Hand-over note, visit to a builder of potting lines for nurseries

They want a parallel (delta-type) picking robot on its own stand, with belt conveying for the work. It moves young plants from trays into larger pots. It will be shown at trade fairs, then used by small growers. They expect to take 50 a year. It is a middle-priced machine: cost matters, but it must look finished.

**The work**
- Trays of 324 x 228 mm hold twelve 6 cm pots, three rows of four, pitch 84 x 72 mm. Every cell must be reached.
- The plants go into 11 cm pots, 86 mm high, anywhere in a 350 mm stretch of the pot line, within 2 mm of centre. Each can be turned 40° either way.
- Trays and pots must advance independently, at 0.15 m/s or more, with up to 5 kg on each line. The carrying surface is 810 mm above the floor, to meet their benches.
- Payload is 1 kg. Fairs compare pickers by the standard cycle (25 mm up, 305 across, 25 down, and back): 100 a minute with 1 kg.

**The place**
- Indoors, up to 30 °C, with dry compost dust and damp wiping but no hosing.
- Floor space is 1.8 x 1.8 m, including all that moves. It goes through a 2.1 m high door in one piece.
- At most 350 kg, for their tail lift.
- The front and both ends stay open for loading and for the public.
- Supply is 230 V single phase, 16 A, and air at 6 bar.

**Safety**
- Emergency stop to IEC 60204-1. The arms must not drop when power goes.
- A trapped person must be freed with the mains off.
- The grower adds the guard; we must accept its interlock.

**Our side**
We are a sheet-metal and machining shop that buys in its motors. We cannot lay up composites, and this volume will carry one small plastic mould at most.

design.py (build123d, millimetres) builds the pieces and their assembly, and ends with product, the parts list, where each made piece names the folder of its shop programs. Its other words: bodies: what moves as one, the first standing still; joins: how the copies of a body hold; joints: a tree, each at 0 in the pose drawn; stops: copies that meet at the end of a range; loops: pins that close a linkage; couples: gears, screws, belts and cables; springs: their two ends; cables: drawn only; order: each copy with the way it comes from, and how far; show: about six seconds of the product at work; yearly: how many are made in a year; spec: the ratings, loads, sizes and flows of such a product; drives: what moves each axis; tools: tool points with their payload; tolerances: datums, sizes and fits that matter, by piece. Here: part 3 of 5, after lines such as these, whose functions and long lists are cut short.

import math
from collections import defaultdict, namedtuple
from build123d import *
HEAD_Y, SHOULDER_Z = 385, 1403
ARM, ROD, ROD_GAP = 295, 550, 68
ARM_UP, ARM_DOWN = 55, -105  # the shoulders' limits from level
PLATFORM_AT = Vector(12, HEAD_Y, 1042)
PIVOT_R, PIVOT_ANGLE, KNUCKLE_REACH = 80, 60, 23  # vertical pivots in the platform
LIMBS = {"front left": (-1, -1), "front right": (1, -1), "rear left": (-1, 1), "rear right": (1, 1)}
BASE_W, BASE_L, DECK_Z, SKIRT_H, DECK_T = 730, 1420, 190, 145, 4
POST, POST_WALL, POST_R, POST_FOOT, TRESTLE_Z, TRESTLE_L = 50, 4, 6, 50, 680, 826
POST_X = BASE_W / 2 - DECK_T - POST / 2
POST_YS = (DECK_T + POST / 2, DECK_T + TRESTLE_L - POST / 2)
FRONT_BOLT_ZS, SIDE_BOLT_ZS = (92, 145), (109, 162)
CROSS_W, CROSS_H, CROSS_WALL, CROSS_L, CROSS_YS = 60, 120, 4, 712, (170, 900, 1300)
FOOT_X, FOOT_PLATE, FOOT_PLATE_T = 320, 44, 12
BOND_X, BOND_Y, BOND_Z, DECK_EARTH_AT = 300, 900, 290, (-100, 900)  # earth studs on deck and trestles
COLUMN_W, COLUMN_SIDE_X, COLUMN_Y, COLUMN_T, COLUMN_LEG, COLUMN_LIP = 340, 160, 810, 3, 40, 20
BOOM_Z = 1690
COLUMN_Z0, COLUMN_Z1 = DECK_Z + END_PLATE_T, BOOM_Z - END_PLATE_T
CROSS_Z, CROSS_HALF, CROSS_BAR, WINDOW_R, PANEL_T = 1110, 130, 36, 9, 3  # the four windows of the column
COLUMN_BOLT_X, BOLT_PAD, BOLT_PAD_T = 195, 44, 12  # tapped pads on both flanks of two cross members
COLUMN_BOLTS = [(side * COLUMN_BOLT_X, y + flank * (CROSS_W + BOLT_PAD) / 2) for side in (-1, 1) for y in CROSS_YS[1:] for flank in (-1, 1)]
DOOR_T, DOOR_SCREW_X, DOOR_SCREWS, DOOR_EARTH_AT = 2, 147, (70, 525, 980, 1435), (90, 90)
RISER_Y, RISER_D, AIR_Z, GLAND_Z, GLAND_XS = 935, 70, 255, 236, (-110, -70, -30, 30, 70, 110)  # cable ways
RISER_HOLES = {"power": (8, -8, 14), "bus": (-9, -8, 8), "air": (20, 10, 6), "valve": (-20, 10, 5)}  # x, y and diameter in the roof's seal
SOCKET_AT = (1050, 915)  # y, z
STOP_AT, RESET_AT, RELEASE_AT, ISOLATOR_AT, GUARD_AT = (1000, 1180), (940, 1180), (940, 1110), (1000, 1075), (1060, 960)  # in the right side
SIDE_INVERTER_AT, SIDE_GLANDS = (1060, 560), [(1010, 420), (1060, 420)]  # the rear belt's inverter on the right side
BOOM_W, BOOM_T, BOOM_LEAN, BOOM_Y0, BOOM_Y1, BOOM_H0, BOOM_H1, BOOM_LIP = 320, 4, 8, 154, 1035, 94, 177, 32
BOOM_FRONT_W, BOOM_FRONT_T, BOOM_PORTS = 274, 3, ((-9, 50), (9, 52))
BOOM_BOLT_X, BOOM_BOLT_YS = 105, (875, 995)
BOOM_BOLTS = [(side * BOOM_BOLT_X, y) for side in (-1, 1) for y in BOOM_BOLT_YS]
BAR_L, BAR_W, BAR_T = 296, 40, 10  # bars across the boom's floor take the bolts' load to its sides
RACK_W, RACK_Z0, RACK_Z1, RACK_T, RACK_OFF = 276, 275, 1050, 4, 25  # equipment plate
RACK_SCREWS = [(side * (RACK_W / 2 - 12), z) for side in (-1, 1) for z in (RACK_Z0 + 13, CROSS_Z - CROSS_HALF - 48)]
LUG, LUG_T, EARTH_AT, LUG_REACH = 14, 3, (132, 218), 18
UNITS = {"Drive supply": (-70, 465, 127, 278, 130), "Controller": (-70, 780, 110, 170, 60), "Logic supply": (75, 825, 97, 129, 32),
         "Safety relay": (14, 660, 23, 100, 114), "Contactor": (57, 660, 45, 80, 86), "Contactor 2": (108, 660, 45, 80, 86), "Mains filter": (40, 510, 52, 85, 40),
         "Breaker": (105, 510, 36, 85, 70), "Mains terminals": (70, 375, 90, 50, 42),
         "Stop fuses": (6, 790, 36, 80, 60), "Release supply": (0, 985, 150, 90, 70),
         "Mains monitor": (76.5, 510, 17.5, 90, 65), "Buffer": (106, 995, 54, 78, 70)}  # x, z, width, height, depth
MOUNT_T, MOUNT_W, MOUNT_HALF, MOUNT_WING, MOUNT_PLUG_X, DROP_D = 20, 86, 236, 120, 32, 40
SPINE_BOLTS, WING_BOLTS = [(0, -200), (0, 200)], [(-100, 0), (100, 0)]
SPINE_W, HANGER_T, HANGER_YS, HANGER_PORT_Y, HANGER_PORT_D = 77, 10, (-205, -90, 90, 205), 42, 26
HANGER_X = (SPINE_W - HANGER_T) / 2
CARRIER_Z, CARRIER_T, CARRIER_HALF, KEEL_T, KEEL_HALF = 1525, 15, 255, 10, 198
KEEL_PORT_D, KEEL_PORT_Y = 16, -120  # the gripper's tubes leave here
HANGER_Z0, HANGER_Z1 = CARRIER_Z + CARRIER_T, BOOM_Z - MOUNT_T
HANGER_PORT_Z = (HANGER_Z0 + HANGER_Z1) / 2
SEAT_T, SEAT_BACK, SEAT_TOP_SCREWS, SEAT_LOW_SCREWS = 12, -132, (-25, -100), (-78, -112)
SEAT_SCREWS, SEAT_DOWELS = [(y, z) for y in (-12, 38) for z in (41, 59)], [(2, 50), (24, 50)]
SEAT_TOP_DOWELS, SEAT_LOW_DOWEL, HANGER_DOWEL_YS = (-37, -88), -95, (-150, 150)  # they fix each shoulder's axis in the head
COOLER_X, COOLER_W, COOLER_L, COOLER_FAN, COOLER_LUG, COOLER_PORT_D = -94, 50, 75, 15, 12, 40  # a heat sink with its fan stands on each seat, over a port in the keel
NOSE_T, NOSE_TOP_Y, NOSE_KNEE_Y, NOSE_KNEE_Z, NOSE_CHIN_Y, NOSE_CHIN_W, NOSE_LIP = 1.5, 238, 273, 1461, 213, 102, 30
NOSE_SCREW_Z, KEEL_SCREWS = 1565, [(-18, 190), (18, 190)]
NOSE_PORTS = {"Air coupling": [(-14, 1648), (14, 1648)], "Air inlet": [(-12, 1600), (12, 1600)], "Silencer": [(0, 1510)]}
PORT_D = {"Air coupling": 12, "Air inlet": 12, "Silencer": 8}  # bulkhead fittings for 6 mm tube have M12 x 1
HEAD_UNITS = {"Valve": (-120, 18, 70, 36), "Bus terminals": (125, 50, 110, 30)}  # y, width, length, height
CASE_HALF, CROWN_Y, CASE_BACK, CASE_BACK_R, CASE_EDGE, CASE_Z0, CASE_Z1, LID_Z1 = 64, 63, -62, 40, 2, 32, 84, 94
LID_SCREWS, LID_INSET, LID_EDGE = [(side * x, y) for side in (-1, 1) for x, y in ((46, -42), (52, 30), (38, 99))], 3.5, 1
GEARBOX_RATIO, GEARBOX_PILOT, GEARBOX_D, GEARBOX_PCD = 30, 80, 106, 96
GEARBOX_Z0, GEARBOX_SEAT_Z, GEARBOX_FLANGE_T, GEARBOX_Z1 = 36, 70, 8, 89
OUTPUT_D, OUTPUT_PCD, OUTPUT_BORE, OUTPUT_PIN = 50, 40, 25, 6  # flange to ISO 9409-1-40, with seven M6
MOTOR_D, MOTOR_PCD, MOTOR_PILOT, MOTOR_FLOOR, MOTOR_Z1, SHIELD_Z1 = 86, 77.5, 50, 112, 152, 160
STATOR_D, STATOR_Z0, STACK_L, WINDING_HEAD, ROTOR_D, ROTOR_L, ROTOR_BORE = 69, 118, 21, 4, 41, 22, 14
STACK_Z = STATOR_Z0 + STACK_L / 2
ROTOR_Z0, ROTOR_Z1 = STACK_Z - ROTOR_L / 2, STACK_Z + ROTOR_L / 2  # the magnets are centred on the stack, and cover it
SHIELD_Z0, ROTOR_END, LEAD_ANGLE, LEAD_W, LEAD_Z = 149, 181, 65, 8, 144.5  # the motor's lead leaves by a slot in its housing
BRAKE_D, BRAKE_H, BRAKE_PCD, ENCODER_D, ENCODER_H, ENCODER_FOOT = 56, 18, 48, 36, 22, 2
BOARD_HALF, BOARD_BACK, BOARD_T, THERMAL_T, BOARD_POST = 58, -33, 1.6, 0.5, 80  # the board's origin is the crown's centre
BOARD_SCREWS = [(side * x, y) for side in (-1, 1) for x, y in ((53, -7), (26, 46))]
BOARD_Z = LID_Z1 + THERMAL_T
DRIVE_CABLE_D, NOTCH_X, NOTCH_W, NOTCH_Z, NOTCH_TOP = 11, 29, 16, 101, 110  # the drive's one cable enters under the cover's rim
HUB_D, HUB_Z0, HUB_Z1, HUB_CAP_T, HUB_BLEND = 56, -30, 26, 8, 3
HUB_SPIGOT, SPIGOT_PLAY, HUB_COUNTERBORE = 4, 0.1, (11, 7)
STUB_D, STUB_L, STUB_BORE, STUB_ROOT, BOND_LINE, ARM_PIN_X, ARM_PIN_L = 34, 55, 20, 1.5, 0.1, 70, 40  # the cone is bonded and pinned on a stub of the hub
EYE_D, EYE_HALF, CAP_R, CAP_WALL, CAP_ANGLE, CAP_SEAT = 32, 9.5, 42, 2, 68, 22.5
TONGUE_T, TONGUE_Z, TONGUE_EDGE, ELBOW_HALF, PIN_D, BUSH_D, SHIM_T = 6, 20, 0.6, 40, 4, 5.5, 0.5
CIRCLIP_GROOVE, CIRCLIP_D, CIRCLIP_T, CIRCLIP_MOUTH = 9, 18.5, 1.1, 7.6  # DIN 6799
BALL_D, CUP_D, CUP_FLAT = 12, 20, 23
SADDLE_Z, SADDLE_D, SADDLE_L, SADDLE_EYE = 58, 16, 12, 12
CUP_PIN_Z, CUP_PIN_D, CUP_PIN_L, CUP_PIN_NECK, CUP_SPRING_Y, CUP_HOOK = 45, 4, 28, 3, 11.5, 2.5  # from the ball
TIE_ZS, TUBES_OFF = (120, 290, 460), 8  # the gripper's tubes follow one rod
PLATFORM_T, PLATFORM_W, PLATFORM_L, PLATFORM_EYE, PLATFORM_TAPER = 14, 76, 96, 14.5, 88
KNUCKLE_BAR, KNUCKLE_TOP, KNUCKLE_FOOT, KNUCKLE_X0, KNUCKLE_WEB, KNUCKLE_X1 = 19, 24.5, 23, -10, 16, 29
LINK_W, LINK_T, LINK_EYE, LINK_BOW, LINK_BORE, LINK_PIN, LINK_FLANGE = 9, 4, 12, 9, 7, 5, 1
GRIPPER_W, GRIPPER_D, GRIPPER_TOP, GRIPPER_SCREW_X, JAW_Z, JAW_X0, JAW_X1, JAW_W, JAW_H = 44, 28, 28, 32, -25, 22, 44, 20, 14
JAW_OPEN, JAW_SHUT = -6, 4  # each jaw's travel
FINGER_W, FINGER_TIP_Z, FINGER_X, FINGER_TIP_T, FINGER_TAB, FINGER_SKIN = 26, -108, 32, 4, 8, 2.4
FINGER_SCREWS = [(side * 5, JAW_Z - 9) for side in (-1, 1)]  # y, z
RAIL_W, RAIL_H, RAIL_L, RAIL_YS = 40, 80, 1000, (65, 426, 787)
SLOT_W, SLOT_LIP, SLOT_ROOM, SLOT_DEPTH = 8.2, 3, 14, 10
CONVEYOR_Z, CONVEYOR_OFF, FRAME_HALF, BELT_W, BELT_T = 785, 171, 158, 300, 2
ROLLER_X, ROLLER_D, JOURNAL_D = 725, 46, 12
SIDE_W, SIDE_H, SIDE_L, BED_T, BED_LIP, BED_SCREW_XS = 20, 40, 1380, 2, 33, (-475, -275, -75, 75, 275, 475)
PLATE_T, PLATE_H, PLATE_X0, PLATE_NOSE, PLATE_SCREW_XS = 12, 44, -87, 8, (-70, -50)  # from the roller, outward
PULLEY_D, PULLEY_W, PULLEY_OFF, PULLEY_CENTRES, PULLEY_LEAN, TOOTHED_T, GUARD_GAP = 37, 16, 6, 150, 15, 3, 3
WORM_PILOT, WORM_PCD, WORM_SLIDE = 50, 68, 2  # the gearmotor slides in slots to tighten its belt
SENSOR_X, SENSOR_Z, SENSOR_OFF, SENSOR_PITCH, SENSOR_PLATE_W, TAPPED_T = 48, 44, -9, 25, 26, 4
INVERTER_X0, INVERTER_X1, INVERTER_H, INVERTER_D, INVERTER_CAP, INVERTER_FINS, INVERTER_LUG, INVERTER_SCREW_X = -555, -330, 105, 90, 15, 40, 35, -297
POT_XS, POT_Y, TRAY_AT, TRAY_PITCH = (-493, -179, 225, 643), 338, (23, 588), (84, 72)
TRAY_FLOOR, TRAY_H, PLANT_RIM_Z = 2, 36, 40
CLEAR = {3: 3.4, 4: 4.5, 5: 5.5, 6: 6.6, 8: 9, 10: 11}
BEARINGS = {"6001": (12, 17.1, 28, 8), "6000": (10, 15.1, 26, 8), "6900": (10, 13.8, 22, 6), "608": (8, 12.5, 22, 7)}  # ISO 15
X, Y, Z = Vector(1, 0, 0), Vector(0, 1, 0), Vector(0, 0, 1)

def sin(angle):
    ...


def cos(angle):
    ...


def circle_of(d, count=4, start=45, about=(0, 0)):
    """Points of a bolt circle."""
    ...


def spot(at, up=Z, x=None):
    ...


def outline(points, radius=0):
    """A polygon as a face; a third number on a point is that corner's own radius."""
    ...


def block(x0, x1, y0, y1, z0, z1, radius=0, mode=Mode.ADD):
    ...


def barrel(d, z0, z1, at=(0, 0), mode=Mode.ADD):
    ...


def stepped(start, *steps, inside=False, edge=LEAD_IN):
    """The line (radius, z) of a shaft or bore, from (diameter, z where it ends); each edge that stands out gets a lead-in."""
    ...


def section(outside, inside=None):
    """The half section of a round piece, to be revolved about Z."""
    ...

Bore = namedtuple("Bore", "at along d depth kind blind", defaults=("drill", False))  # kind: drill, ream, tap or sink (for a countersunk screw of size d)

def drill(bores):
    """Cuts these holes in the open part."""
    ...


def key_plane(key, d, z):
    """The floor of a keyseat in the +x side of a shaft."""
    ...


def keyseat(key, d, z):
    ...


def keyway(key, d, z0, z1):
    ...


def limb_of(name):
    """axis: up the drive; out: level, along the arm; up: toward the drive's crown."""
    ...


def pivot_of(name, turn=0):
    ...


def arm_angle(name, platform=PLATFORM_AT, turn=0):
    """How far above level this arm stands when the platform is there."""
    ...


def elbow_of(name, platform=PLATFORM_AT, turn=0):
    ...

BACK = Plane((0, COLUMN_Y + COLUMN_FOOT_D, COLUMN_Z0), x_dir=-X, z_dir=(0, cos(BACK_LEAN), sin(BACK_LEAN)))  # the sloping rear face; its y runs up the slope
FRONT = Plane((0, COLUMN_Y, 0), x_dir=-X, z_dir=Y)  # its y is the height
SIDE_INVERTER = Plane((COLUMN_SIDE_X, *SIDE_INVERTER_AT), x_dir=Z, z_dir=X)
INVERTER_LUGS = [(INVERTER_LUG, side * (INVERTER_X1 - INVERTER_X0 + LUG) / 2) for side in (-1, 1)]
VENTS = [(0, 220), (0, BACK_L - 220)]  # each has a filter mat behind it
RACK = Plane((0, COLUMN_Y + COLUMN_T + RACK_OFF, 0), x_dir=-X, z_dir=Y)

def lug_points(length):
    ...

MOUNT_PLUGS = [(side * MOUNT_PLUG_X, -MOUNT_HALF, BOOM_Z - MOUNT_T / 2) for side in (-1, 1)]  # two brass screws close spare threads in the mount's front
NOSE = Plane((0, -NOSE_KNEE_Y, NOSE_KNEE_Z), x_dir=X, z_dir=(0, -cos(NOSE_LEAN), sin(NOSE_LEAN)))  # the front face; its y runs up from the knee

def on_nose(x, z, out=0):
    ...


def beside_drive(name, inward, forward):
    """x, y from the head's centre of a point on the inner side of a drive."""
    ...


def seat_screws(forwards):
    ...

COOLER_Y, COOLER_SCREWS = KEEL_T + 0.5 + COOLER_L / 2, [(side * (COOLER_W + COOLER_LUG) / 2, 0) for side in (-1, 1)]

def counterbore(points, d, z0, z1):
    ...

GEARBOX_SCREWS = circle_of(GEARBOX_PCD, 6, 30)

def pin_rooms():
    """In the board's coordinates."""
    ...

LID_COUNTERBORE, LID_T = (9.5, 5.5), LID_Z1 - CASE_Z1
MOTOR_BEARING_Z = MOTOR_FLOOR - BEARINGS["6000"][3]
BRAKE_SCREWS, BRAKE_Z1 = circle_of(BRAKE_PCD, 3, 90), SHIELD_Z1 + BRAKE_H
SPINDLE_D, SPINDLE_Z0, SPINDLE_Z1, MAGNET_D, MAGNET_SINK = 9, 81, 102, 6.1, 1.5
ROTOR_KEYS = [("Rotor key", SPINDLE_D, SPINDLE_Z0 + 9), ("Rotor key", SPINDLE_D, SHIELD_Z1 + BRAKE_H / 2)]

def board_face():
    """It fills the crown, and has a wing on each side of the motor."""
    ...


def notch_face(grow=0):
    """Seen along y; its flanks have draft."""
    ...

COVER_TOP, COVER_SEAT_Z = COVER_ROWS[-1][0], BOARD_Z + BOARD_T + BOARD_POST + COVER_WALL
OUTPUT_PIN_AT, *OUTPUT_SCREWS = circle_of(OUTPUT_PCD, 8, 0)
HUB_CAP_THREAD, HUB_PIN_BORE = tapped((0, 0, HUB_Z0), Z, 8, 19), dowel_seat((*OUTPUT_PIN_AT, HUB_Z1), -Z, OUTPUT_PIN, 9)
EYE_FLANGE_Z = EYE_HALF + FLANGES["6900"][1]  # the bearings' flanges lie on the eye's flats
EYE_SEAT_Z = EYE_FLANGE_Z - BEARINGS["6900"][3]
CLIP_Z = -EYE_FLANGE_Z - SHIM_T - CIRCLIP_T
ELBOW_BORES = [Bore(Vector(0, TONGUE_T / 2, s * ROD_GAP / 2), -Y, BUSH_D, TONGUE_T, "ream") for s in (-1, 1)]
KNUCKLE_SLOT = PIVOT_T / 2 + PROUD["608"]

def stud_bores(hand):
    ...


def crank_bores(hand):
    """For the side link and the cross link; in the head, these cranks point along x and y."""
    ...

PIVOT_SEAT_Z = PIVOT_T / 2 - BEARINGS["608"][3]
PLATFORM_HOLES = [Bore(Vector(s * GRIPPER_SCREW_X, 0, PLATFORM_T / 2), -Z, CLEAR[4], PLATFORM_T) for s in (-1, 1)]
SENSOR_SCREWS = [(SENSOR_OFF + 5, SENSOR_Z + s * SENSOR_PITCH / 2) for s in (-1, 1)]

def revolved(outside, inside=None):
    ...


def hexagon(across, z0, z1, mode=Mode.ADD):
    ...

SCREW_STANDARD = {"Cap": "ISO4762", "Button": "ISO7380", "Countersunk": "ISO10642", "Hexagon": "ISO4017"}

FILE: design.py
def make_lead_tie():
    """Round the sensor's lead, with its tail hanging down."""
    with BuildPart() as tie:
        barrel(6.4, -2.2, 2.2)
        block(2, 8, -2.6, 2.6, -2.6, 2.6)
        extrude(Plane.XZ * outline([(4, -2), (8, -2), (16, -40), (12, -40)]), 0.6, both=True)
        barrel(4, -3, 3, mode=Mode.SUBTRACT)
    return tie.part


def make_lug():
    with BuildPart() as lug:
        barrel(12, 0, 1)
        block(-2.5, 2.5, 0, LUG_REACH, 0, 1)
        block(-2.5, 2.5, 10, LUG_REACH, 1, 4)
        barrel(6.4, 0, 1, mode=Mode.SUBTRACT)
    return lug.part


def make_circlip():
    with BuildPart() as clip:
        barrel(CIRCLIP_D, 0, CIRCLIP_T)
        barrel(CIRCLIP_GROOVE, 0, CIRCLIP_T, mode=Mode.SUBTRACT)
        block(0, CIRCLIP_D / 2, -CIRCLIP_MOUTH / 2, CIRCLIP_MOUTH / 2, 0, CIRCLIP_T, mode=Mode.SUBTRACT)
    return clip.part


def make_slot_nut():
    """Its z = 0 is the profile's face."""
    with BuildPart() as nut:
        block(-9, 9, -SLOT_ROOM / 2 + 0.3, SLOT_ROOM / 2 - 0.3, -8.5, -SLOT_LIP)
        block(-9, 9, -SLOT_W / 2 + 0.2, SLOT_W / 2 - 0.2, -SLOT_LIP, -1)
        barrel(6, -9, 0, mode=Mode.SUBTRACT)
    return nut.part


def make_foot():
    return revolved([(30, 0), (30, 6), (12, 16), (9, 24), (6, 24), (6, 100)])


def make_unit(width, length, height, lugs=0):
    """A device in a box, with two mounting lugs."""
    with BuildPart() as unit:
        block(-width / 2, width / 2, -length / 2, length / 2, 0, height, 3)
        block(lugs - 8, lugs + 8, -length / 2 - LUG, length / 2 + LUG, 0, LUG_T, 3)
        for _, y in lug_points(length):
            barrel(CLEAR[4], 0, LUG_T, (lugs, y), Mode.SUBTRACT)
    return unit.part


def make_inverter():
    """A box with an end cap, and a finned heat sink at its other end."""
    half, end = INVERTER_H / 2, (INVERTER_X1 - INVERTER_X0) / 2
    with BuildPart() as inverter:
        add(make_unit(INVERTER_H, 2 * end, INVERTER_D, INVERTER_LUG))
        block(-half, half, INVERTER_CAP - end, INVERTER_CAP + 1.5 - end, 0, INVERTER_D, mode=Mode.SUBTRACT)
        block(1.5 - half, half - 1.5, INVERTER_CAP - end, INVERTER_CAP + 1.5 - end, 0, INVERTER_D - 1.5)
        for z in range(8, INVERTER_D - 8, 10):
            block(-half, half, end - INVERTER_FINS, end, z, z + 7, mode=Mode.SUBTRACT)
    return inverter.part


def make_filter_mat():
    with BuildPart() as mat:
        block(-112, 112, -60, 60, 0, 10, 6)
    return mat.part


def make_cooler():
    """A finned square duct along y, its thick side on z = 0, with a fan behind a guard at its upper end."""
    half, end = COOLER_W / 2, COOLER_L / 2
    with BuildPart() as cooler:
        block(-half, half, -end, end + COOLER_FAN, 0, COOLER_W)
        block(-half - COOLER_LUG, half + COOLER_LUG, -end, end, 0, LUG_T)
        with BuildSketch(Plane.XZ.offset(end)):
            with Locations((0, half + 1.5)), GridLocations(4, 1, 12, 1):
                Rectangle(3, COOLER_W - 7)
        extrude(amount=-COOLER_L, mode=Mode.SUBTRACT)
        with BuildSketch(Plane.XZ.offset(-end)):
            with Locations((0, half)):
                Circle(half - 2)
                Circle(11, mode=Mode.SUBTRACT)
                for turn in range(0, 180, 30):
                    Rectangle(COOLER_W, 1.5, rotation=turn, mode=Mode.SUBTRACT)
        extrude(amount=-COOLER_FAN, mode=Mode.SUBTRACT)
        counterbore(COOLER_SCREWS, CLEAR[4], 0, LUG_T)
    return cooler.part


def make_panel_part(d, behind, bore, *head):
    """A fitting or switch that passes through a wall, with a nut behind it; head is (diameter, z where it ends)."""
    line = stepped(-behind, (d, 0), *head, edge=0.4)
    return revolved(line, [(bore / 2, -behind), (bore / 2, head[-1][1])] if bore else None)


def make_grommet(bore, hole, wall):
    return revolved(stepped(-wall - 1.5, (hole + 1.6, -wall), (hole, 0), (hole + 4, 1.5), edge=0.3), [(bore / 2, -wall - 1.5), (bore / 2, 1.5)])


def make_riser_seal():
    """A rubber plug that grips each cable and hose."""
    with BuildPart() as seal:
        revolve(section(stepped(-12, (RISER_D, 0), (RISER_D + 8, 3))), Axis.Z)
        for x, y, d in RISER_HOLES.values():
            barrel(d, -12, 3, (x, y), Mode.SUBTRACT)
    return seal.part


def make_drive_grommet():
    """It stands on the case, lies against the lid's edge, and fills the cover's notch."""
    with BuildPart() as grommet:
        extrude(Plane.XZ.offset(-CASE_BACK) * notch_face(2), 2, dir=-Y)
        extrude(Plane.XZ.offset(-CASE_BACK) * notch_face(), 8, dir=Y)
        block(0, CASE_HALF, CASE_BACK + LID_INSET, 0, CASE_Z1, LID_Z1, mode=Mode.SUBTRACT)
        drill([Bore(Vector(NOTCH_X, CASE_BACK - 2, NOTCH_Z), Y, DRIVE_CABLE_D, 11)])
    return grommet.part


def make_thermal_pad():
    with BuildPart() as pad:
        extrude(board_face(), THERMAL_T)
        extrude(pin_rooms(), THERMAL_T, dir=Z, mode=Mode.SUBTRACT)
    return pad.part


PLANETS_Z0, PLANETS_Z1 = 40, 76.5


def make_gearbox_case():
    flange_z, neck_z = GEARBOX_SEAT_Z + GEARBOX_FLANGE_T, CASE_Z1 - 0.5
    with BuildPart() as case:
        revolve(section(stepped(GEARBOX_Z0, (GEARBOX_PILOT - 0.02, GEARBOX_SEAT_Z), (GEARBOX_D, flange_z), (GEARBOX_PILOT - 4, neck_z), (MOTOR_PILOT - 0.02, GEARBOX_Z1)),
                        stepped(GEARBOX_Z0, (OUTPUT_D + 0.06, PLANETS_Z0 - 0.05), (60.06, PLANETS_Z1), (24.06, CASE_Z1), (18.06, GEARBOX_Z1), inside=True, edge=0)), Axis.Z)
        drill([Bore(Vector(*p, flange_z), -Z, CLEAR[5], GEARBOX_FLANGE_T) for p in GEARBOX_SCREWS])
    return case.part


def make_gearbox_output():
    with BuildPart() as flange:
        revolve(section(stepped(HUB_Z1, (OUTPUT_D, PLANETS_Z0), (60, PLANETS_Z1 - 0.05))), Axis.Z)
        barrel(OUTPUT_BORE, HUB_Z1, HUB_Z1 + 6, mode=Mode.SUBTRACT)
        drill([Bore(Vector(*p, HUB_Z1), Z, 6, 13) for p in OUTPUT_SCREWS] + [Bore(Vector(*OUTPUT_PIN_AT, HUB_Z1), Z, OUTPUT_PIN, 8, "ream")])
    return flange.part


def make_gearbox_input():
    with BuildPart() as sleeve:
        revolve(section(stepped(PLANETS_Z1 + 0.05, (24, CASE_Z1 - 0.05), (18, SPINDLE_Z1 - 4))), Axis.Z)
        barrel(SPINDLE_D, SPINDLE_Z0 - 1, SPINDLE_Z1, mode=Mode.SUBTRACT)
        keyway("Rotor key", SPINDLE_D, SPINDLE_Z0 - 1, SPINDLE_Z1)
    return sleeve.part


def make_encoder():
    """It looks at the magnet on the rotor's end, and its spigot sits in the brake."""
    with BuildPart() as encoder:
        revolve(section(stepped(BRAKE_Z1 - 0.8, (18.05, BRAKE_Z1), (BRAKE_D, BRAKE_Z1 + ENCODER_FOOT), (ENCODER_D, BRAKE_Z1 + ENCODER_H), edge=0.3)), Axis.Z)
        barrel(12, BRAKE_Z1 - 1, ROTOR_END + 2.5, mode=Mode.SUBTRACT)
        drill([Bore(Vector(*p, BRAKE_Z1 + ENCODER_FOOT), -Z, CLEAR[3], ENCODER_FOOT) for p in BRAKE_SCREWS])
    return encoder.part


def make_stator():
    """Laminations between two winding heads."""
    with BuildPart() as stator:
        barrel(STATOR_D, STATOR_Z0, STATOR_Z0 + STACK_L)
        with PolarLocations(27, 12):
            with Locations((0, 0, STACK_Z)):
                Box(9, 9, STACK_L + 2 * WINDING_HEAD)
        barrel(ROTOR_D + 1, STATOR_Z0, STATOR_Z0 + STACK_L, mode=Mode.SUBTRACT)
    return stator.part


def make_brake_body():
    with BuildPart() as body:
        top = SHIELD_Z1 + BRAKE_H
        revolve(section(stepped(SHIELD_Z1, (BRAKE_D, top)), stepped(SHIELD_Z1, (18.1, SHIELD_Z1 + 2), (40.1, SHIELD_Z1 + 5.1), (18.1, top), inside=True, edge=0)), Axis.Z)
        drill([Bore(Vector(*p, top), -Z, CLEAR[3], BRAKE_H) for p in BRAKE_SCREWS])
    return body.part


def make_brake_disc():
    with BuildPart() as disc:
        revolve(section(stepped(SHIELD_Z1 + 1, (18, SHIELD_Z1 + 2.05), (40, SHIELD_Z1 + 5.05), (18, SHIELD_Z1 + BRAKE_H - 1), edge=0)), Axis.Z)
        barrel(SPINDLE_D, SHIELD_Z1, ROTOR_END, mode=Mode.SUBTRACT)
        keyway("Rotor key", SPINDLE_D, SHIELD_Z1, ROTOR_END)
    return disc.part


STUD_L = ROD_GAP / 2 - KNUCKLE_BAR


def make_ball_stud():
    with BuildPart() as stud:
        revolve(section([(2.5, -10), (3, -9.5), (3, 0), (4, 0), (4, 3), (2.5, 6), (2.5, STUD_L)]), Axis.Z)
        hexagon(9, 0, 3)
        with Locations((0, 0, STUD_L)):
            Sphere(BALL_D / 2)
    return stud.part


SHOULDER_SCREWS = {"Pivot screw": (8, KNUCKLE_TOP + KNUCKLE_SLOT, 6, 9, 13, 5.5), "Link screw": (LINK_PIN, LINK_T + LINK_FLANGE + 0.1, 4, 6, 9, 4)}  # diameter and length of shoulder, thread and head


def make_shoulder_screw(d, length, size, reach, head_d, head):
    with BuildPart() as screw:
        revolve(section(stepped(-length - reach, (size, -length), (d - 0.01, 0), (head_d, head), edge=0.1)), Axis.Z)
        hexagon(d / 2, head / 2, head, Mode.SUBTRACT)
    return screw.part


GRIPPER_PORTS, THROTTLE_AT = [(s * 7, 0) for s in (-1, 1)], (-17, 6)


def make_gripper_case():
    under, end = -PLATFORM_T / 2, JAW_X1 - JAW_OPEN
    with BuildPart() as case:
        block(-end - 4, end + 4, -15, 15, JAW_Z, under, 3)
        block(-GRIPPER_W / 2, GRIPPER_W / 2, -GRIPPER_D / 2, GRIPPER_D / 2, under, GRIPPER_TOP, 6)
        barrel(5, GRIPPER_TOP, GRIPPER_TOP + 16, THROTTLE_AT)
        barrel(8, GRIPPER_TOP + 16, GRIPPER_TOP + 24, THROTTLE_AT)
        block(-end, end, -7.05, 7.05, JAW_Z + 2.95, JAW_Z + 9.05, mode=Mode.SUBTRACT)
        for s in (-1, 1):
            block(s * (JAW_X0 - JAW_SHUT), s * end, -5.05, 5.05, JAW_Z, JAW_Z + 3, mode=Mode.SUBTRACT)
        drill([Bore(Vector(s * GRIPPER_SCREW_X, 0, under), -Z, 4, 7.5) for s in (-1, 1)] + [Bore(Vector(*p, GRIPPER_TOP), -Z, 5, 6) for p in GRIPPER_PORTS])
    return case.part


def make_gripper_jaw():
    with BuildPart() as jaw:
        block(JAW_X0, JAW_X1, -JAW_W / 2, JAW_W / 2, JAW_Z - JAW_H, JAW_Z - 0.05)
        block(JAW_X0, JAW_X1, -5, 5, JAW_Z - 0.05, JAW_Z + 3)
        block(JAW_X0, JAW_X1, -7, 7, JAW_Z + 3, JAW_Z + 9)
        block(JAW_OPEN - 4, JAW_X0, 0.15, 7, JAW_Z + 3, JAW_Z + 9)
        drill([Bore(Vector(JAW_X1, *p), -X, 4, 10) for p in FINGER_SCREWS])
    return jaw.part


def make_loop(centres, d, thickness, width):
    """An endless belt round two wheels on x."""
    with BuildPart() as belt:
        with BuildSketch():
            SlotCenterToCenter(centres, d + 2 * thickness)
            SlotCenterToCenter(centres, d, mode=Mode.SUBTRACT)
        extrude(amount=width / 2, both=True)
    return belt.part

def make_pulley():
    with BuildPart() as pulley:
        revolve(section(stepped(-1, (41, 0), (PULLEY_D, PULLEY_W), (41, PULLEY_W + 1), edge=0)), Axis.Z)
        barrel(JOURNAL_D + 0.03, -1, PULLEY_W + 1, mode=Mode.SUBTRACT)
        drill([Bore(Vector(-PULLEY_D / 2, 0, PULLEY_W / 2), X, 4, PULLEY_D / 2)])
        keyway("Pulley key", JOURNAL_D, -1, PULLEY_W + 1)
    return pulley.part


WORM_MOTOR = (30, -58)  # x and z of the motor's upright axis
WORM_KEY = ("Pulley key", JOURNAL_D, PLATE_T + PULLEY_OFF + PULLEY_W / 2)


def make_gearmotor_case():
    """The output's axis is z, and the motor hangs toward -y."""
    x, z = WORM_MOTOR
    upright = Plane((x, 0, z), x_dir=X, z_dir=-Y)
    with BuildPart() as case:
        barrel(WORM_PILOT - 0.04, 0, 3)
        barrel(82, -27, 0)
        block(-40, 57, -42, 40, z - 31, -27, 8)
        add(upright * revolved([(40, 42), (40, 56), (52, 62), (52, 72), (45, 72), (45, 178), (56, 178), (56, 212), (50, 224), (42, 227)]))
        with BuildSketch(upright.offset(76)):
            with PolarLocations(48, 24):
                Rectangle(10, 3)
        extrude(amount=102)
        with BuildSketch(upright.offset(178)):  # notches in the rim of the fan's cowl
            with PolarLocations(56, 4, 45):
                Rectangle(6, 22)
        extrude(amount=12, mode=Mode.SUBTRACT)
        block(x - 34, x + 34, -150, -78, z - 88, z - 40, 6)
        barrel(20.06, -70, 3, mode=Mode.SUBTRACT)
        barrel(30.06, -70, -40, mode=Mode.SUBTRACT)
        drill([Bore(Vector(*p, 0), -Z, 6, 11) for p in circle_of(WORM_PCD)])
    return case.part


def make_gearmotor_shaft():
    with BuildPart() as shaft:
        revolve(section(stepped(-69.95, (30, -40.05), (20, PLATE_T + PULLEY_OFF - 1), (JOURNAL_D, PLATE_T + PULLEY_OFF + PULLEY_W + 2))), Axis.Z)
        keyseat(*WORM_KEY)
    return shaft.part


def make_sensor():
    """It sits behind its plate, and looks across the belt."""
    with BuildPart() as sensor:
        block(SENSOR_OFF - 13, SENSOR_OFF + 10, SENSOR_Z - 17, SENSOR_Z + 17, -14, 0, 2)
        drill([Bore(Vector(*p, 0), -Z, 3, 7) for p in SENSOR_SCREWS])
    return sensor.part


# ================================================================ what the robot works on
def make_pot():
    return revolved([(38, 0), (41, 4), (49, 74), (54, 76), (54, 86)], [(0, 0), (0, 2), (37, 2), (47, 74), (49, 86)])


def make_soil():
    return revolved([(36.9, 2), (46.9, 74), (25, 77)])


TRAY_CELLS = [((i - 1.5) * TRAY_PITCH[0], (j - 1) * TRAY_PITCH[1]) for j in range(3) for i in range(4)]


def make_tray():
    w, d = 2 * TRAY_PITCH[0], 1.5 * TRAY_PITCH[1]
    with BuildPart() as tray:
        block(-w + 6, w - 6, -d - 6, d + 6, 22, TRAY_H, 16)
        with Locations(*TRAY_CELLS):
            add(revolved([(22, 0), (27, 22)]))
            add(revolved([(19, TRAY_FLOOR), (26, TRAY_H)]), mode=Mode.SUBTRACT)
    return tray.part


def make_plant_pot():
    return revolved([(18.8, 0), (27, PLANT_RIM_Z), (30, PLANT_RIM_Z), (30, PLANT_RIM_Z + 6)], [(0, 0), (0, PLANT_RIM_Z), (25, PLANT_RIM_Z), (27, PLANT_RIM_Z + 6)])


def make_plant():
    """Whorls of pointed leaves."""
    with BuildPart() as plant:
        barrel(20, 0, 14)
        for k, r in enumerate((28, 27, 25, 20, 12)):
            star = lambda reach: outline([((reach if n % 2 else 0.55 * reach) * cos(n * 180 / 7 + 25 * k), (reach if n % 2 else 0.55 * reach) * sin(n * 180 / 7 + 25 * k)) for n in range(14)])
            loft([Pos(0, 0, 7 + 11 * k) * star(0.5 * r), Pos(0, 0, 18 + 11 * k) * star(r)])
    return plant.part


BAG_ROWS = [(0, 78, 110), (30, 90, 120), (60, 82, 104), (82, 58, 70), (92, 24, 28)]  # z, half width, half length


def make_bag():
    """A slack bundle with a rolled fold and a handle."""
    with BuildPart() as bag:
        for z, half_w, half_l in BAG_ROWS:
            with BuildSketch(Plane.XY.offset(z)):
                with Locations((-z / 8, z / 5)):
                    Ellipse(half_w, half_l)
        loft()
        for at, facing, r, thick in (((-45, 45, 88), (0.3, 1, 0), 32, 8), ((20, -45, 54), (1, -0.6, 0.3), 44, 9)):
            with Locations(spot(at, facing)):
                Torus(r, thick)
    return bag.part

# ================================================================ where every copy lies, what it moves with, and how it goes in
PLACES, BODIES = defaultdict(list), defaultdict(list, frame=[])
JOINS, JOINTS, LOOPS, COUPLES, DRIVES, SPRINGS, STOPS, CABLES = [], [], [], [], [], [], [], []
SCREWS = {}


def put(piece, place=Location(), body="frame"):
    PLACES[piece].append(place)
    BODIES[body].append(name := f"{piece}-{len(PLACES[piece])}")
    return name


def xyz(vector):
    return [round(v, 5) + 0.0 for v in Vector(vector)]


def point(frame, *at):
    return xyz((frame * Pos(*at)).position)


def way(frame, direction=Z):
    return (frame * Pos(direction)).position - frame.position


def step(copies, direction=None, travel=30, **more):
    copies = [copies] if isinstance(copies, str) else copies
    return {"put": copies, **({"from": xyz(direction), "travel": travel} if direction is not None else {}), **more}


def group(name, steps, direction, travel):
    return [{"group": name, "steps": steps}, step("@" + name, direction, travel)]


def join(how, piece, *others):
    JOINS.extend([piece, other, how] for other in others)


def screws(kind, d, length, frame, points, up=Z, body="frame"):
    """The step that drives a screw at each of these points of a frame. On the head and on all that moves, threads get medium thread locker."""
    SCREWS[piece := f"{kind} screw M{d}x{length}"] = f"{SCREW_STANDARD[kind]} M{d}x{length}"
    return step([put(piece, frame * spot(at, up), body) for at in points], way(frame, up), length + 2)


def several(piece, frame, points, up=Z, travel=20, body="frame"):
    return step([put(piece, frame * spot(at, up), body) for at in points], way(frame, up), travel)


def bearing(size, place, inner_body, outer_body):
    return [put(f"Bearing {size} inner", place, inner_body), put(f"Bearing {size} outer", place, outer_body)]


def key_in(frame, key, body):
    return step(put(key[0], frame * key_plane(*key).location, body), way(frame, X), 10)


def hinge(name, on, moves, frame, axis=Z, **more):
    JOINTS.append({"name": name, "type": "hinge", "on": on, "moves": moves, "at": point(frame, 0, 0, 0), "axis": xyz(way(frame, axis)), **more})


WORLD, HEAD = Location(), Pos(0, HEAD_Y, 0)


def lay_base():
    deck = put("Deck")
    members = [put("Cross member", Pos(0, y, DECK_Z - DECK_T - CROSS_H / 2)) for y in CROSS_YS]
    join("weld", deck, *members)
    under, feet = DECK_Z - DECK_T - CROSS_H - FOOT_PLATE_T, [(s * FOOT_X, y) for y in (CROSS_YS[0], CROSS_YS[-1]) for s in (-1, 1)]
    plates = [put("Foot plate", Pos(*p, under)) for p in feet]
    join("weld", members[0], *plates[:2])
    join("weld", members[-1], *plates[2:])
    pads = [put("Bolt pad", Pos(*p, DECK_Z - DECK_T - BOLT_PAD_T)) for p in COLUMN_BOLTS]
    studs = [put("Earth stud", place) for place in (DECK_EARTH, *(on_deck for on_deck, _ in BONDS.values()))]
    join("weld", deck, *pads, *studs)
    for pad, (_, y) in zip(pads, COLUMN_BOLTS):
        join("weld", members[1 if y < sum(CROSS_YS[1:]) / 2 else 2], pad)
    steps = [step(deck), step(members, -Z, 150), step(plates, -Z), step(pads, -Z, 150), step(studs, Z), *on_earth_stud(DECK_EARTH, 20)]
    stems = step([put("Levelling foot", Pos(*p, 0)) for p in feet])
    for k, p in enumerate(feet):
        steps += group(f"foot {k + 1}", [step(stems["put"][k]), several("Nut M12", WORLD, [(*p, under - 10.8)], Z, 70)], -Z, 60)
    for side, s in (("left", -1), ("right", 1)):
        posts = [put("Post", Pos(s * POST_X, y, 0) * Rot(0, 0, turn)) for y, turn in zip(POST_YS, (0, 180))]
        beam = put("Beam", Pos(s * POST_X, sum(POST_YS) / 2, TRESTLE_Z - POST / 2))
        clips = [put("Rail clip", Pos(s * POST_X, y - RAIL_W / 2, TRESTLE_Z)) for y in RAIL_YS]
        join("weld", beam, *posts, *clips)
        join("weld", posts[1], stud := put("Earth stud", BONDS[s][1]))
        sleeves = [several("Post sleeve", WORLD, [(s * POST_X, y, z) for z in heights], along, 60) for y, heights, along in
                   ((POST_YS[0], FRONT_BOLT_ZS, -Y), (POST_YS[0], SIDE_BOLT_ZS, X), (POST_YS[1], SIDE_BOLT_ZS, X))]
        for post, pair in zip((posts[0], *posts), sleeves):
            join("weld", post, *pair["put"])  # dressed flush
        steps += group(f"{side} trestle", [step(beam), step(posts, -Z), step(clips, Z), *sleeves, step(stud, Y)], Z, 150)
        steps += [*on_earth_stud(BONDS[s][0], 20), *on_earth_stud(BONDS[s][1], 20)]
        steps += [screws("Button", 10, 70, WORLD, [(s * POST_X, 0, z) for z in FRONT_BOLT_ZS], -Y),
                  several("Lock nut M10", WORLD, [(s * POST_X, DECK_T + POST, z) for z in FRONT_BOLT_ZS], Y),
                  screws("Button", 10, 70, WORLD, [(s * BASE_W / 2, y, z) for y in POST_YS for z in SIDE_BOLT_ZS], X * s),
                  several("Lock nut M10", WORLD, [(s * (POST_X - POST / 2), y, z) for y in POST_YS for z in SIDE_BOLT_ZS], X * -s)]
    return steps


def through_wall(piece, nut, frame, points, up, wall):
    return [several(piece, frame, points, up, 60), several(nut, frame, [Vector(p) - up * wall for p in points], -up, 50)]


def unit_place(name):
    x, z = UNITS[name][:2]
    return RACK.location * Pos(x, z, RACK_T)


EARTH, DOOR_EARTH = FRONT.location * Pos(*EARTH_AT, COLUMN_T), BACK.location * spot((*DOOR_EARTH_AT, 0), -Z, -X)
DECK_EARTH = Pos(*DECK_EARTH_AT, DECK_Z)
BONDS = {s: (spot((s * BOND_X, BOND_Y, DECK_Z), Z, -X), spot((s * POST_X, POST_YS[1] + POST / 2, BOND_Z), Y, X)) for s in (-1, 1)}  # from the deck to each trestle


def on_earth_stud(stud, travel):
    return [several(piece, stud, [Z * z], travel=travel) for piece, z in (("Earth lug", 2), ("Lock washer", 3), ("Nut M6", 4))]


def cable_bush(hole, wall, frame, points, up=Z):
    """The step that pushes a bush into each of these cable holes."""
    bushes = several(f"Cable bush {hole}", frame, points, up)
    join("press", wall, *bushes["put"])
    return bushes


def fit_inverter(place):
    return [step(put("Inverter", place), way(place)), screws("Button", 4, 8, place, [(*p, LUG_T) for p in INVERTER_LUGS])]


def lay_column():
    foot, front, left, right, top = (put(name) for name in ("Column foot", "Column front", "Column side left", "Column side right", "Column top"))
    studs = several("Weld standoff", RACK.location, [(*p, -RACK_OFF) for p in RACK_SCREWS])
    join("weld", front, left, right, *studs["put"], earth := put("Earth stud", EARTH))
    for plate in (foot, top):
        join("weld", plate, front, left, right)
    nuts = [several("Clinch nut", BACK.location, [(s * DOOR_SCREW_X, up, -COLUMN_T) for up in DOOR_SCREWS], -Z, 10) for s in (1, -1)]
    for side, row in zip((left, right), nuts):
        join("press", side, *row["put"])
    steps = group("column", [step(front), studs, step(earth, Y), step([left, right], Y), *nuts, step(foot, -Z), step(top, Z)], Z, 50)
    steps.append(screws("Cap", 10, 25, WORLD, [(*p, COLUMN_Z0) for p in COLUMN_BOLTS]))
    join("glue", window := put("Column panel"), front)  # on foam tape, like the boom's panels
    steps += [step(window, Y, 500), *through_wall("Gland M16", "Thin nut M16", FRONT.location, [(x, GLAND_Z, 0) for x in GLAND_XS], -Z, COLUMN_T)]
    steps += through_wall("Air coupling", "Thin nut M12", FRONT.location, [(0, AIR_Z, 0)], -Z, COLUMN_T)
    steps += through_wall("Network socket", "Thin nut M16", WORLD, [(-COLUMN_SIDE_X, *SOCKET_AT)], -X, COLUMN_T)
    for piece, at in (("Stop button", STOP_AT), ("Reset button", RESET_AT), ("Release button", RELEASE_AT), ("Isolator", ISOLATOR_AT)):
        steps += through_wall(piece, "Ring nut M22", WORLD, [(COLUMN_SIDE_X, *at)], X, COLUMN_T)
    for piece, places in (("Guard socket", [GUARD_AT]), ("Gland M16", SIDE_GLANDS)):
        steps += through_wall(piece, "Thin nut M16", WORLD, [(COLUMN_SIDE_X, *at) for at in places], X, COLUMN_T)
    steps += fit_inverter(SIDE_INVERTER.location)
    steps += on_earth_stud(EARTH, 600)
    rack = [step(put("Equipment plate"))]
    for name, (_, _, _, length, _) in UNITS.items():
        rack += [step(put(name.removesuffix(" 2"), unit_place(name)), Y), screws("Button", 4, 8, unit_place(name), [(*p, LUG_T) for p in lug_points(length)])]
    steps += [*group("electrics", rack, Y, 560), screws("Button", 6, 12, RACK.location, [(*p, RACK_T) for p in RACK_SCREWS])]
    join("weld", door := put("Door"), earth := put("Earth stud", DOOR_EARTH))
    mats = several("Filter mat", BACK.location, [(*at, 0) for at in VENTS], -Z)
    join("glue", door, *mats["put"])  # on hook tape, so they can be changed
    steps += group("door", [step(door), step(earth, -BACK.z_dir), *on_earth_stud(DOOR_EARTH, 20), mats], BACK.z_dir, 30)
    return steps + [screws("Button", 5, 8, BACK.location, [(s * DOOR_SCREW_X, up, DOOR_T) for s in (-1, 1) for up in DOOR_SCREWS])]


def lay_boom():
    boom, front, duct = put("Boom"), put("Boom front"), put("Cable bridge")
    bars = [put("Boom bar", Pos(0, y, BOOM_Z + BOOM_T)) for y in (*BOOM_BOLT_YS, *(HEAD_Y + y for _, y in SPINE_BOLTS))]
    join("weld", boom, front, duct, *bars)
    steps = [*group("boom", [step(boom), step(bars, Y, 900), step(front, -Y), step(duct, Z, 200)], Z, 50),
             screws("Cap", 10, 25, WORLD, [(*p, BOOM_Z + BOOM_T + BAR_T) for p in BOOM_BOLTS]), seal := several("Roof seal", WORLD, [(0, RISER_Y, BOOM_Z + BOOM_T)])]
    join("press", boom, *seal["put"])
    for s in (-1, 1):
        side = Plane((s * BOOM_W / 2, 0, BOOM_Z), x_dir=Y, z_dir=(cos(BOOM_LEAN), 0, s * sin(BOOM_LEAN)))
        join("glue", pane := put("Boom panel", side.offset(BOOM_T if s < 0 else -BOOM_T - PANEL_T).location), boom)
        steps.append(step(pane, Y, 900))
    return steps + [several("Boom grommet", WORLD, [(x, BOOM_Y0 - BOOM_FRONT_T, BOOM_Z + z) for x, z in BOOM_PORTS], -Y, 10)]


def drive_frame(name):
    limb = limb_of(name)
    return spot(limb.shoulder, limb.axis, limb.out * limb.hand)


def arm_turn(name):
    """The arm's direction in its drive's frame."""
    return arm_angle(name) if limb_of(name).hand > 0 else 180 - arm_angle(name)


def lay_drive(name):
    """The steps that build one drive on its seat.

    Heat: at rated torque and top speed 528 W go in and 415 W come out. The 113 W flow through housing, lid and case, on thermal paste, into the seat.
    Case, seat, carrier and keel give off 1.85 W/K for each drive. The cooler, at 0.35 K/W behind 0.45 K/W of metal and joints, adds 1.25 W/K:
    it draws air up through the keel and blows it out of the head's open sides. So the lid stands 36 K over the hall. Thermistors in winding and board guard it."""
    limb, d = limb_of(name), drive_frame(name)
    e, hand, arm, rotor_body = limb.axis, limb.hand, f"{name} arm", f"{name} rotor"
    housing, stator, spindle, rotor = put("Motor housing", d), put("Stator", d), put("Rotor shaft", d, rotor_body), put("Rotor", d, rotor_body)
    low, high = (bearing("6000", d * Pos(0, 0, z), rotor_body, "frame") for z in (MOTOR_BEARING_Z, SHIELD_Z0))
    brake, magnet = [put("Brake body", d), put("Brake disc", d, rotor_body)], put("Encoder magnet", d * Pos(0, 0, ROTOR_END - MAGNET_SINK), rotor_body)
    join("glue", stator, housing)
    join("glue", spindle, rotor, magnet)
    join("press", spindle, low[0], high[0])  # the outer rings slide in their seats
    corners = circle_of(MOTOR_PCD)
    spinning = [step(spindle), step(rotor, e, 65), step(magnet, e, 5), step(high, e, 35), step(low, -e, 35), *(key_in(d, key, rotor_body) for key in ROTOR_KEYS)]
    motor = [step(housing), step(stator, e, 45), *group(f"{name} rotor", spinning, e, 75), several("Wave washer", d, [Z * (SHIELD_Z0 + BEARINGS["6000"][3])], travel=30),
             step(put("Motor shield", d), e, 35), screws("Cap", 4, 16, d, [(*p, SHIELD_Z1) for p in corners]), step(brake, e, 30), step(put("Encoder", d), e, 10),
             screws("Button", 3, 25, d, [(*p, BRAKE_Z1 + ENCODER_FOOT) for p in BRAKE_SCREWS]), step(put("Gear lid", d), -e, 20), screws("Countersunk", 4, 20, d, [(*p, CASE_Z1) for p in corners], -Z)]
    case = put("Gear case left" if hand > 0 else "Gear case right", d)
    gearbox = [put("Gearbox case", d), put("Gearbox output", d * Rot(0, 0, arm_turn(name) + 180), arm), put("Gearbox input", d, rotor_body)]
    seat_frame = spot(limb.shoulder - limb.out * (CASE_HALF + SEAT_T / 2), (limb.up - e).cross(Z), limb.up - e)
    seat, b, board_top = put("Drive seat", seat_frame), d * Pos(0, CROWN_Y, 0), BOARD_Z + BOARD_T
    side_dowels = several("Dowel 5x16", d, [(-hand * (CASE_HALF - 8), *p) for p in SEAT_DOWELS], X * -hand)
    top_dowels = several("Dowel 5x16", seat_frame, [(x, CARRIER_Z - SHOULDER_Z - 8, 0) for x in SEAT_TOP_DOWELS], Y)
    low_dowel = several("Dowel 5x16", seat_frame, [(SEAT_LOW_DOWEL, KEEL_T + 8, 0)], -Y)
    cooler = spot(Vector(point(seat_frame, COOLER_X, COOLER_Y, 0)) - limb.out * (SEAT_T / 2), -limb.out, limb.out.cross(Z))
    join("press", case, *side_dowels["put"])
    join("press", seat, *top_dowels["put"], *low_dowel["put"])
    steps = [step(case), side_dowels, step(gearbox, e, 65), screws("Cap", 5, 20, d, [(*p, GEARBOX_SEAT_Z + GEARBOX_FLANGE_T) for p in GEARBOX_SCREWS]),
             *group(f"{name} motor", motor, e, 30), screws("Cap", 5, 16, d, [(*p, LID_Z1 - LID_COUNTERBORE[1]) for p in LID_SCREWS]),
             step(put("Thermal pad", b * Pos(0, 0, LID_Z1)), e), step(put("Driver board", b * Pos(0, 0, BOARD_Z)), e), screws("Button", 3, 8, b, [(*p, board_top) for p in BOARD_SCREWS]),
             several("Standoff M4x80", b, [Z * board_top]), step(put("Drive grommet", d), e), step(put("Drive cover", d), e, 170), screws("Cap", 4, 8, b, [Z * COVER_SEAT_Z]),
             step(seat, -limb.out, 15), screws("Cap", 6, 20, d, [(-hand * (CASE_HALF + SEAT_T), *p) for p in SEAT_SCREWS], X * -hand), top_dowels, low_dowel,
             step(put("Cooler", cooler), -limb.out, 15), screws("Cap", 4, 12, cooler, [(*p, LUG_T) for p in COOLER_SCREWS])]
    hinge(f"{name} shoulder", "frame", arm, d * Pos(0, 0, HUB_Z1), Z * hand, range=[round(end - arm_angle(name), 1) for end in (ARM_DOWN, ARM_UP)])
    hinge(rotor_body, "frame", rotor_body, d * Pos(0, 0, ROTOR_Z0), Z * hand)
    COUPLES.append({"follows": rotor_body, "drive": f"{name} shoulder", "ratio": GEARBOX_RATIO, "between": [gearbox[2], gearbox[1]], "unit": True})
    # 1.25 N m rated and 4 N m peak at 3500 rpm, through 30:1 at 90 percent; the gearbox's 1 minute of play is 0.09 mm at the elbow
    DRIVES.append({"joint": f"{name} shoulder", "by": [stator, rotor], "rated": 34, "peak": 105, "speed": 700, "brake": True})
    return steps


def head_unit_place(name):
    return HEAD * Pos(0, HEAD_UNITS[name][0], HANGER_Z0)


def lay_head(arms):
    steps = [step(carrier := put("Carrier", HEAD)), cable_bush(DROP_D, carrier, HEAD, [Z * HANGER_Z0])]
    for name, (_, _, length, _) in HEAD_UNITS.items():
        steps += [step(put(name, head_unit_place(name)), Z), screws("Button", 4, 10, head_unit_place(name), [(*p, LUG_T) for p in lug_points(length)])]
    edge_screws = [(s * HANGER_X, y) for s in (-1, 1) for y in HANGER_YS]
    for s in (-1, 1):
        hanger = put("Hanger", HEAD * Pos(s * HANGER_X, 0, 0))
        dowels = [several("Dowel 5x16", HEAD, [(s * HANGER_X, y, z - up.Z * 8) for y in HANGER_DOWEL_YS], up) for z, up in ((HANGER_Z0, -Z), (HANGER_Z1, Z))]
        join("press", hanger, *dowels[0]["put"], *dowels[1]["put"])
        steps += [*group(f"hanger {1 + (s > 0)}", [step(hanger), *dowels], Z, 30), cable_bush(HANGER_PORT_D, hanger, HEAD, [(s * SPINE_W / 2, y, HANGER_PORT_Z) for y in (-HANGER_PORT_Y, HANGER_PORT_Y)], X * s)]
    steps.append(screws("Cap", 6, 30, HEAD, [(*p, CARRIER_Z) for p in edge_screws], -Z))
    for name in LIMBS:
        steps += group(f"{name} drive", lay_drive(name), -Z, 280)
        steps.append(screws("Cap", 6, 30, HEAD, [(*beside_drive(name, CASE_HALF + SEAT_T / 2, forward), HANGER_Z0) for forward in SEAT_TOP_SCREWS]))
    steps += [step(keel := put("Keel", HEAD), -Z), cable_bush(KEEL_PORT_D, keel, HEAD, [(0, KEEL_PORT_Y, SHOULDER_Z)], -Z), screws("Countersunk", 6, 25, HEAD, [(*p, SHOULDER_Z) for p in seat_screws(SEAT_LOW_SCREWS)], -Z),
              step(put("Mount plate", HEAD), Z), screws("Countersunk", 6, 35, HEAD, [(*p, BOOM_Z) for p in edge_screws]), several("Brass screw M5x8", HEAD, MOUNT_PLUGS, -Y)]
    fittings = [step(put("Front nose", HEAD))]
    for piece, places in NOSE_PORTS.items():
        fittings += through_wall(piece, f"Thin nut M{PORT_D[piece]}", HEAD, [on_nose(*p) for p in places], NOSE.z_dir, NOSE_T)
    rear = HEAD * Rot(0, 0, 180)
    steps += [*group("front nose", fittings, Vector(0, -1, -0.1).normalized(), 90), step(put("Rear nose", rear), Vector(0, 1, -0.1).normalized(), 90)]
    for end in (HEAD, rear):
        steps += [screws("Button", 3, 8, end, [on_nose(s * HANGER_X, NOSE_SCREW_Z) for s in (-1, 1)], NOSE.z_dir),
                  screws("Button", 4, 10, end, [(x, -y, SHOULDER_Z - NOSE_T) for x, y in KEEL_SCREWS], -Z)]
    JOINTS.sort(key=lambda joint: joint["on"] != "frame")
    return [*group("head", steps + arms, -Z, 60), screws("Cap", 10, 30, HEAD, [(*p, BOOM_Z + BOOM_T + BAR_T) for p in SPINE_BOLTS]),
            screws("Cap", 10, 30, HEAD, [(*p, BOOM_Z + BOOM_T) for p in WING_BOLTS]), cable_bush(DROP_D, "Boom-1", HEAD, [Z * (BOOM_Z + BOOM_T)])]


def ball_of(name, side):
    limb = limb_of(name)
    return PLATFORM_AT + pivot_of(name) + limb.out * KNUCKLE_REACH + limb.axis * (side * ROD_GAP / 2)


def rod_frame(name, side):
    """side 1 is the upper rod of a pair, -1 the lower."""
    axis = limb_of(name).axis
    pin = elbow_of(name) + axis * (side * ROD_GAP / 2)
    along = (ball_of(name, side) - pin).normalized()
    return spot(pin, along, (axis - along * axis.dot(along)) * -side)


RODS = {1: "upper rod", -1: "lower rod"}


def lay_arm(name):
    limb, arm, cross = limb_of(name), f"{name} arm", f"{name} elbow"
    e, a = limb.axis, drive_frame(name) * Rot(0, 0, arm_turn(name))
    crown = a * Pos(ARM, 0, 0) * Rot(0, 0, limb.hand * CAP_ANGLE)
    hub, tube = put("Arm hub", a * Rot(0, 0, 180), arm), put("Arm tube", a * spot((0, 0, 0), X, Z * limb.hand), arm)
    join("glue", tube, hub)  # toughened epoxy on bare, primed faces, cured in a fixture
    join("press", hub, *(pin := several("Dowel 4x40", a, [(ARM_PIN_X, 0, -ARM_PIN_L / 2)], Z, 45, arm))["put"])
    along = way(rod_frame(name, 1))
    c = spot(elbow_of(name), e, along - e * along.dot(e))
    shaft, clip = put("Elbow shaft", c, cross), put("Circlip", c * Pos(0, 0, CLIP_Z), cross)
    low, high = (bearing("6900", c * spot(Z * (s * EYE_SEAT_Z), Z * s), cross, arm) for s in (-1, 1))
    bushes = several("Pin bush", c, [b.at - Y * TONGUE_T for b in ELBOW_BORES], Y, 10, cross)
    join("press", tube, low[1], high[1])
    join("press", shaft, *bushes["put"])
    hinge(cross, arm, cross, c)
    flange = a * Rot(0, 0, 180)
    join("press", hub, *(dowel := several("Dowel 6x16", flange, [(*OUTPUT_PIN_AT, HUB_Z1 - HUB_PIN_BORE.depth)], Z, 20, arm))["put"])
    steps = [step(hub), step(tube, way(a, X), STUB_L + 5), pin, dowel, step(low, -e, 10), several("Elbow spacer", c, [Z * -EYE_SEAT_Z], Z, 25, cross), step(high, e, 10), step(shaft, e, 60), bushes,
             step(put("Elbow shim", c * Pos(0, 0, -EYE_FLANGE_Z - SHIM_T), cross), -e, 30), step(clip, -way(c, X), 15)]
    steps = [*group(arm, steps, -e, 60), screws("Cap", 6, 60, flange, [(*p, HUB_Z0 + HUB_COUNTERBORE[1]) for p in OUTPUT_SCREWS], -Z, arm),
             step(put("Hub cap", a, arm), -e, 10), screws("Countersunk", 8, 25, a, [(0, 0, HUB_Z0 - HUB_CAP_T)], -Z, arm)]
    return steps, [step(put("Elbow cap", crown, arm), way(crown, X), 50), screws("Cap", 4, 12, crown, [X * CAP_SEAT], X, arm)]


def knuckle_frame(name):
    return spot(PLATFORM_AT + pivot_of(name), Z, limb_of(name).out)


def lay_links():
    """Each link and the platform make a parallelogram with two knuckles' cranks."""
    steps, under = [], LINK_FLANGE + LINK_T + 0.05
    for body, piece, ends in (("right link", "Side link", ("front right", "rear right")), ("left link", "Side link", ("rear left", "front left")),
                              ("front link", "Cross link", ("front left", "front right")), ("rear link", "Cross link", ("rear right", "rear left"))):
        a, b = pins = [Vector(point(knuckle_frame(name), *crank_bores(limb_of(name).hand)[piece == "Cross link"].at)) for name in ends]
        link = put(piece, spot((a + b) / 2 - Z * under, Z, (b - a).cross(Z)), body)
        bushes = several("Link bush", WORLD, [pin - Z * (under - LINK_T) for pin in pins], Z, 10, body)
        join("press", link, *bushes["put"])
        steps += group(body, [step(link), bushes], -Z, 20)
        steps += [several("Link screw", WORLD, [pin - Z * SHOULDER_SCREWS["Link screw"][1]], -Z, 15, f"{name} knuckle") for pin, name in zip(pins, ends)]
        hinge(body, f"{ends[0]} knuckle", body, Pos(a - Z * (under / 2)))
        LOOPS.append({"between": [body, f"{ends[1]} knuckle"], "at": xyz(b - Z * (under / 2)), "axis": xyz(Z)})
    return steps


def lay_platform():
    p = Pos(PLATFORM_AT)
    platform, case = put("Platform", p, "platform"), put("Gripper case", p, "platform")
    steps, jaws, fingers = [step(platform)], [], []
    for side, frame in (("right", p), ("left", p * Rot(0, 0, 180))):
        body = f"{side} finger"
        jaws.append(put("Gripper jaw", frame, body))
        fingers += [step(put("Finger", frame, body), way(frame, X)), screws("Button", 4, 16, frame, [(JAW_X1 + FINGER_TAB, *at) for at in FINGER_SCREWS], X, body)]
        JOINTS.append({"name": body, "type": "slide", "on": "platform", "moves": body, "at": point(frame, JAW_X0, 0, JAW_Z), "axis": xyz(way(frame, -X)), "range": [JAW_OPEN, JAW_SHUT]})
        STOPS.extend({"joint": body, "at": end, "between": [jaws[-1], case]} for end in (JAW_OPEN, JAW_SHUT))
    COUPLES.append({"follows": "left finger", "drive": "right finger", "ratio": 1, "between": jaws[::-1], "unit": True})
    DRIVES.append({"joint": "right finger", "by": [case, jaws[0]], "rated": 50, "peak": 60, "speed": 100})  # a 16 mm piston at 6 bar, shared by two jaws
    steps += [step([case, *jaws], -Z, 50), screws("Cap", 4, 20, p, [b.at for b in PLATFORM_HOLES], Z, "platform"),
              several("Gripper fitting", p, [(*at, GRIPPER_TOP) for at in GRIPPER_PORTS], Z, 10, "platform"), *fingers]
    for k, name in enumerate(LIMBS):
        limb, body = limb_of(name), f"{name} knuckle"
        f = knuckle_frame(name)
        low, high = (bearing("608", f * spot(Z * (s * PIVOT_SEAT_Z), Z * s), body, "platform") for s in (-1, 1))
        join("press", platform, low[1], high[1])
        knuckle = [step(put("Knuckle left" if limb.hand > 0 else "Knuckle right", f, body))]
        knuckle += [several("Ball stud", f, [b.at], -b.along, 15, body) for b in stud_bores(limb.hand)]
        steps += [step(low, -Z, 10), step(high, Z, 10), several("Pivot spring", f, [Z * KNUCKLE_SLOT], Z, 10, body),
                  *group(body, knuckle, limb.out, 30), several("Pivot screw", f, [Z * KNUCKLE_TOP], Z, 45, body)]
        hinge(f"{name} pivot", *((body, "platform") if k == 0 else ("platform", body)), f)
    return steps + lay_links()

def lay_rods():
    steps = []
    for k, name in enumerate(LIMBS):
        hooks = []
        for side, label in RODS.items():
            r, body = rod_frame(name, side), f"{name} {label}"
            tube, fork, cup, saddle = put("Rod", r, body), put("Fork", r, body), put("Cup", r * Pos(0, 0, ROD), body), put("Spring saddle", r * Pos(0, 0, SADDLE_Z), body)
            join("glue", tube, fork, cup, saddle)  # in a jig that sets the length and the cup's facing
            along, liner, peg = way(r), several("Cup liner", r, [Z * ROD], X, 10, body), several("Cup pin", r, [Z * (ROD - CUP_PIN_Z)], Y, 25, body)
            join("press", cup, *liner["put"], *peg["put"])
            steps += group(body, [step(tube), step(saddle, -along, 50), step(fork, -along, 30), step(cup, along, 30), liner, peg], -way(r, X), 30)
            steps.append(pin := several("Dowel 4x12", r, [Y * -6], Y, 15, body))
            join("press", fork, *pin["put"])
            hinge(body, f"{name} elbow", body, r, Y)
            if k == 0 and side > 0:
                JOINTS.append({"name": f"{name} ball", "type": "ball", "on": body, "moves": f"{name} knuckle", "at": xyz(ball_of(name, side)), "axis": xyz(limb_of(name).axis)})
                steps += group("platform", lay_platform(), way(r, X), 20)
            else:
                LOOPS.append({"type": "ball", "between": [body, f"{name} knuckle"], "at": xyz(ball_of(name, side))})
            hooks.append([[body, point(r, *at)] for at in ((SADDLE_EYE, 0, SADDLE_Z), *((0, s * side * CUP_SPRING_Y, ROD - CUP_PIN_Z) for s in (-1, 1)))])
        for piece, out, hook, start, end in zip(("Rod spring", "Cup spring", "Cup spring"), (1, 1, -1), (0, CUP_HOOK, CUP_HOOK), *hooks):
            spring = put(piece, spot(start[1], Vector(end[1]) - Vector(start[1]), way(r, Y)) * Pos(0, 0, hook), start[0])
            SPRINGS.append({"copy": spring, "from": start, "to": end})
            steps.append(step(spring, way(r, Y * out), 20))
    ties = [put("Cable tie", rod_frame("front right", 1) * Pos(0, 0, z), "front right upper rod") for z in TIE_ZS]
    join("tie", BODIES["front right upper rod"][0], *ties)
    return steps + [step(ties, in_place="tied")]


def slot_nuts(frame, points, up, side=1):
    """The step that slides a nut along a slot to each point of the profile's face."""
    return step([put("Slot nut", frame * spot(at, up, X)) for at in points], way(frame, X * side), SIDE_L)


def conveyor_frame(rear):
    return Pos(0, RAIL_YS[1], CONVEYOR_Z) * Rot(0, 0, 180 * rear) * Pos(0, -CONVEYOR_OFF, 0)


def drive_plate_frame(rear):
    return conveyor_frame(rear) * spot((-ROLLER_X, -FRAME_HALF, 0), -Y, X)


def sensor_frame(rear):
    return conveyor_frame(rear) * spot((SENSOR_X, -FRAME_HALF, 0), -Y, X)


LEAD_TIE_AT = Vector(20, RAIL_YS[0] - RAIL_W / 2 - 3.3, TRESTLE_Z + 14)
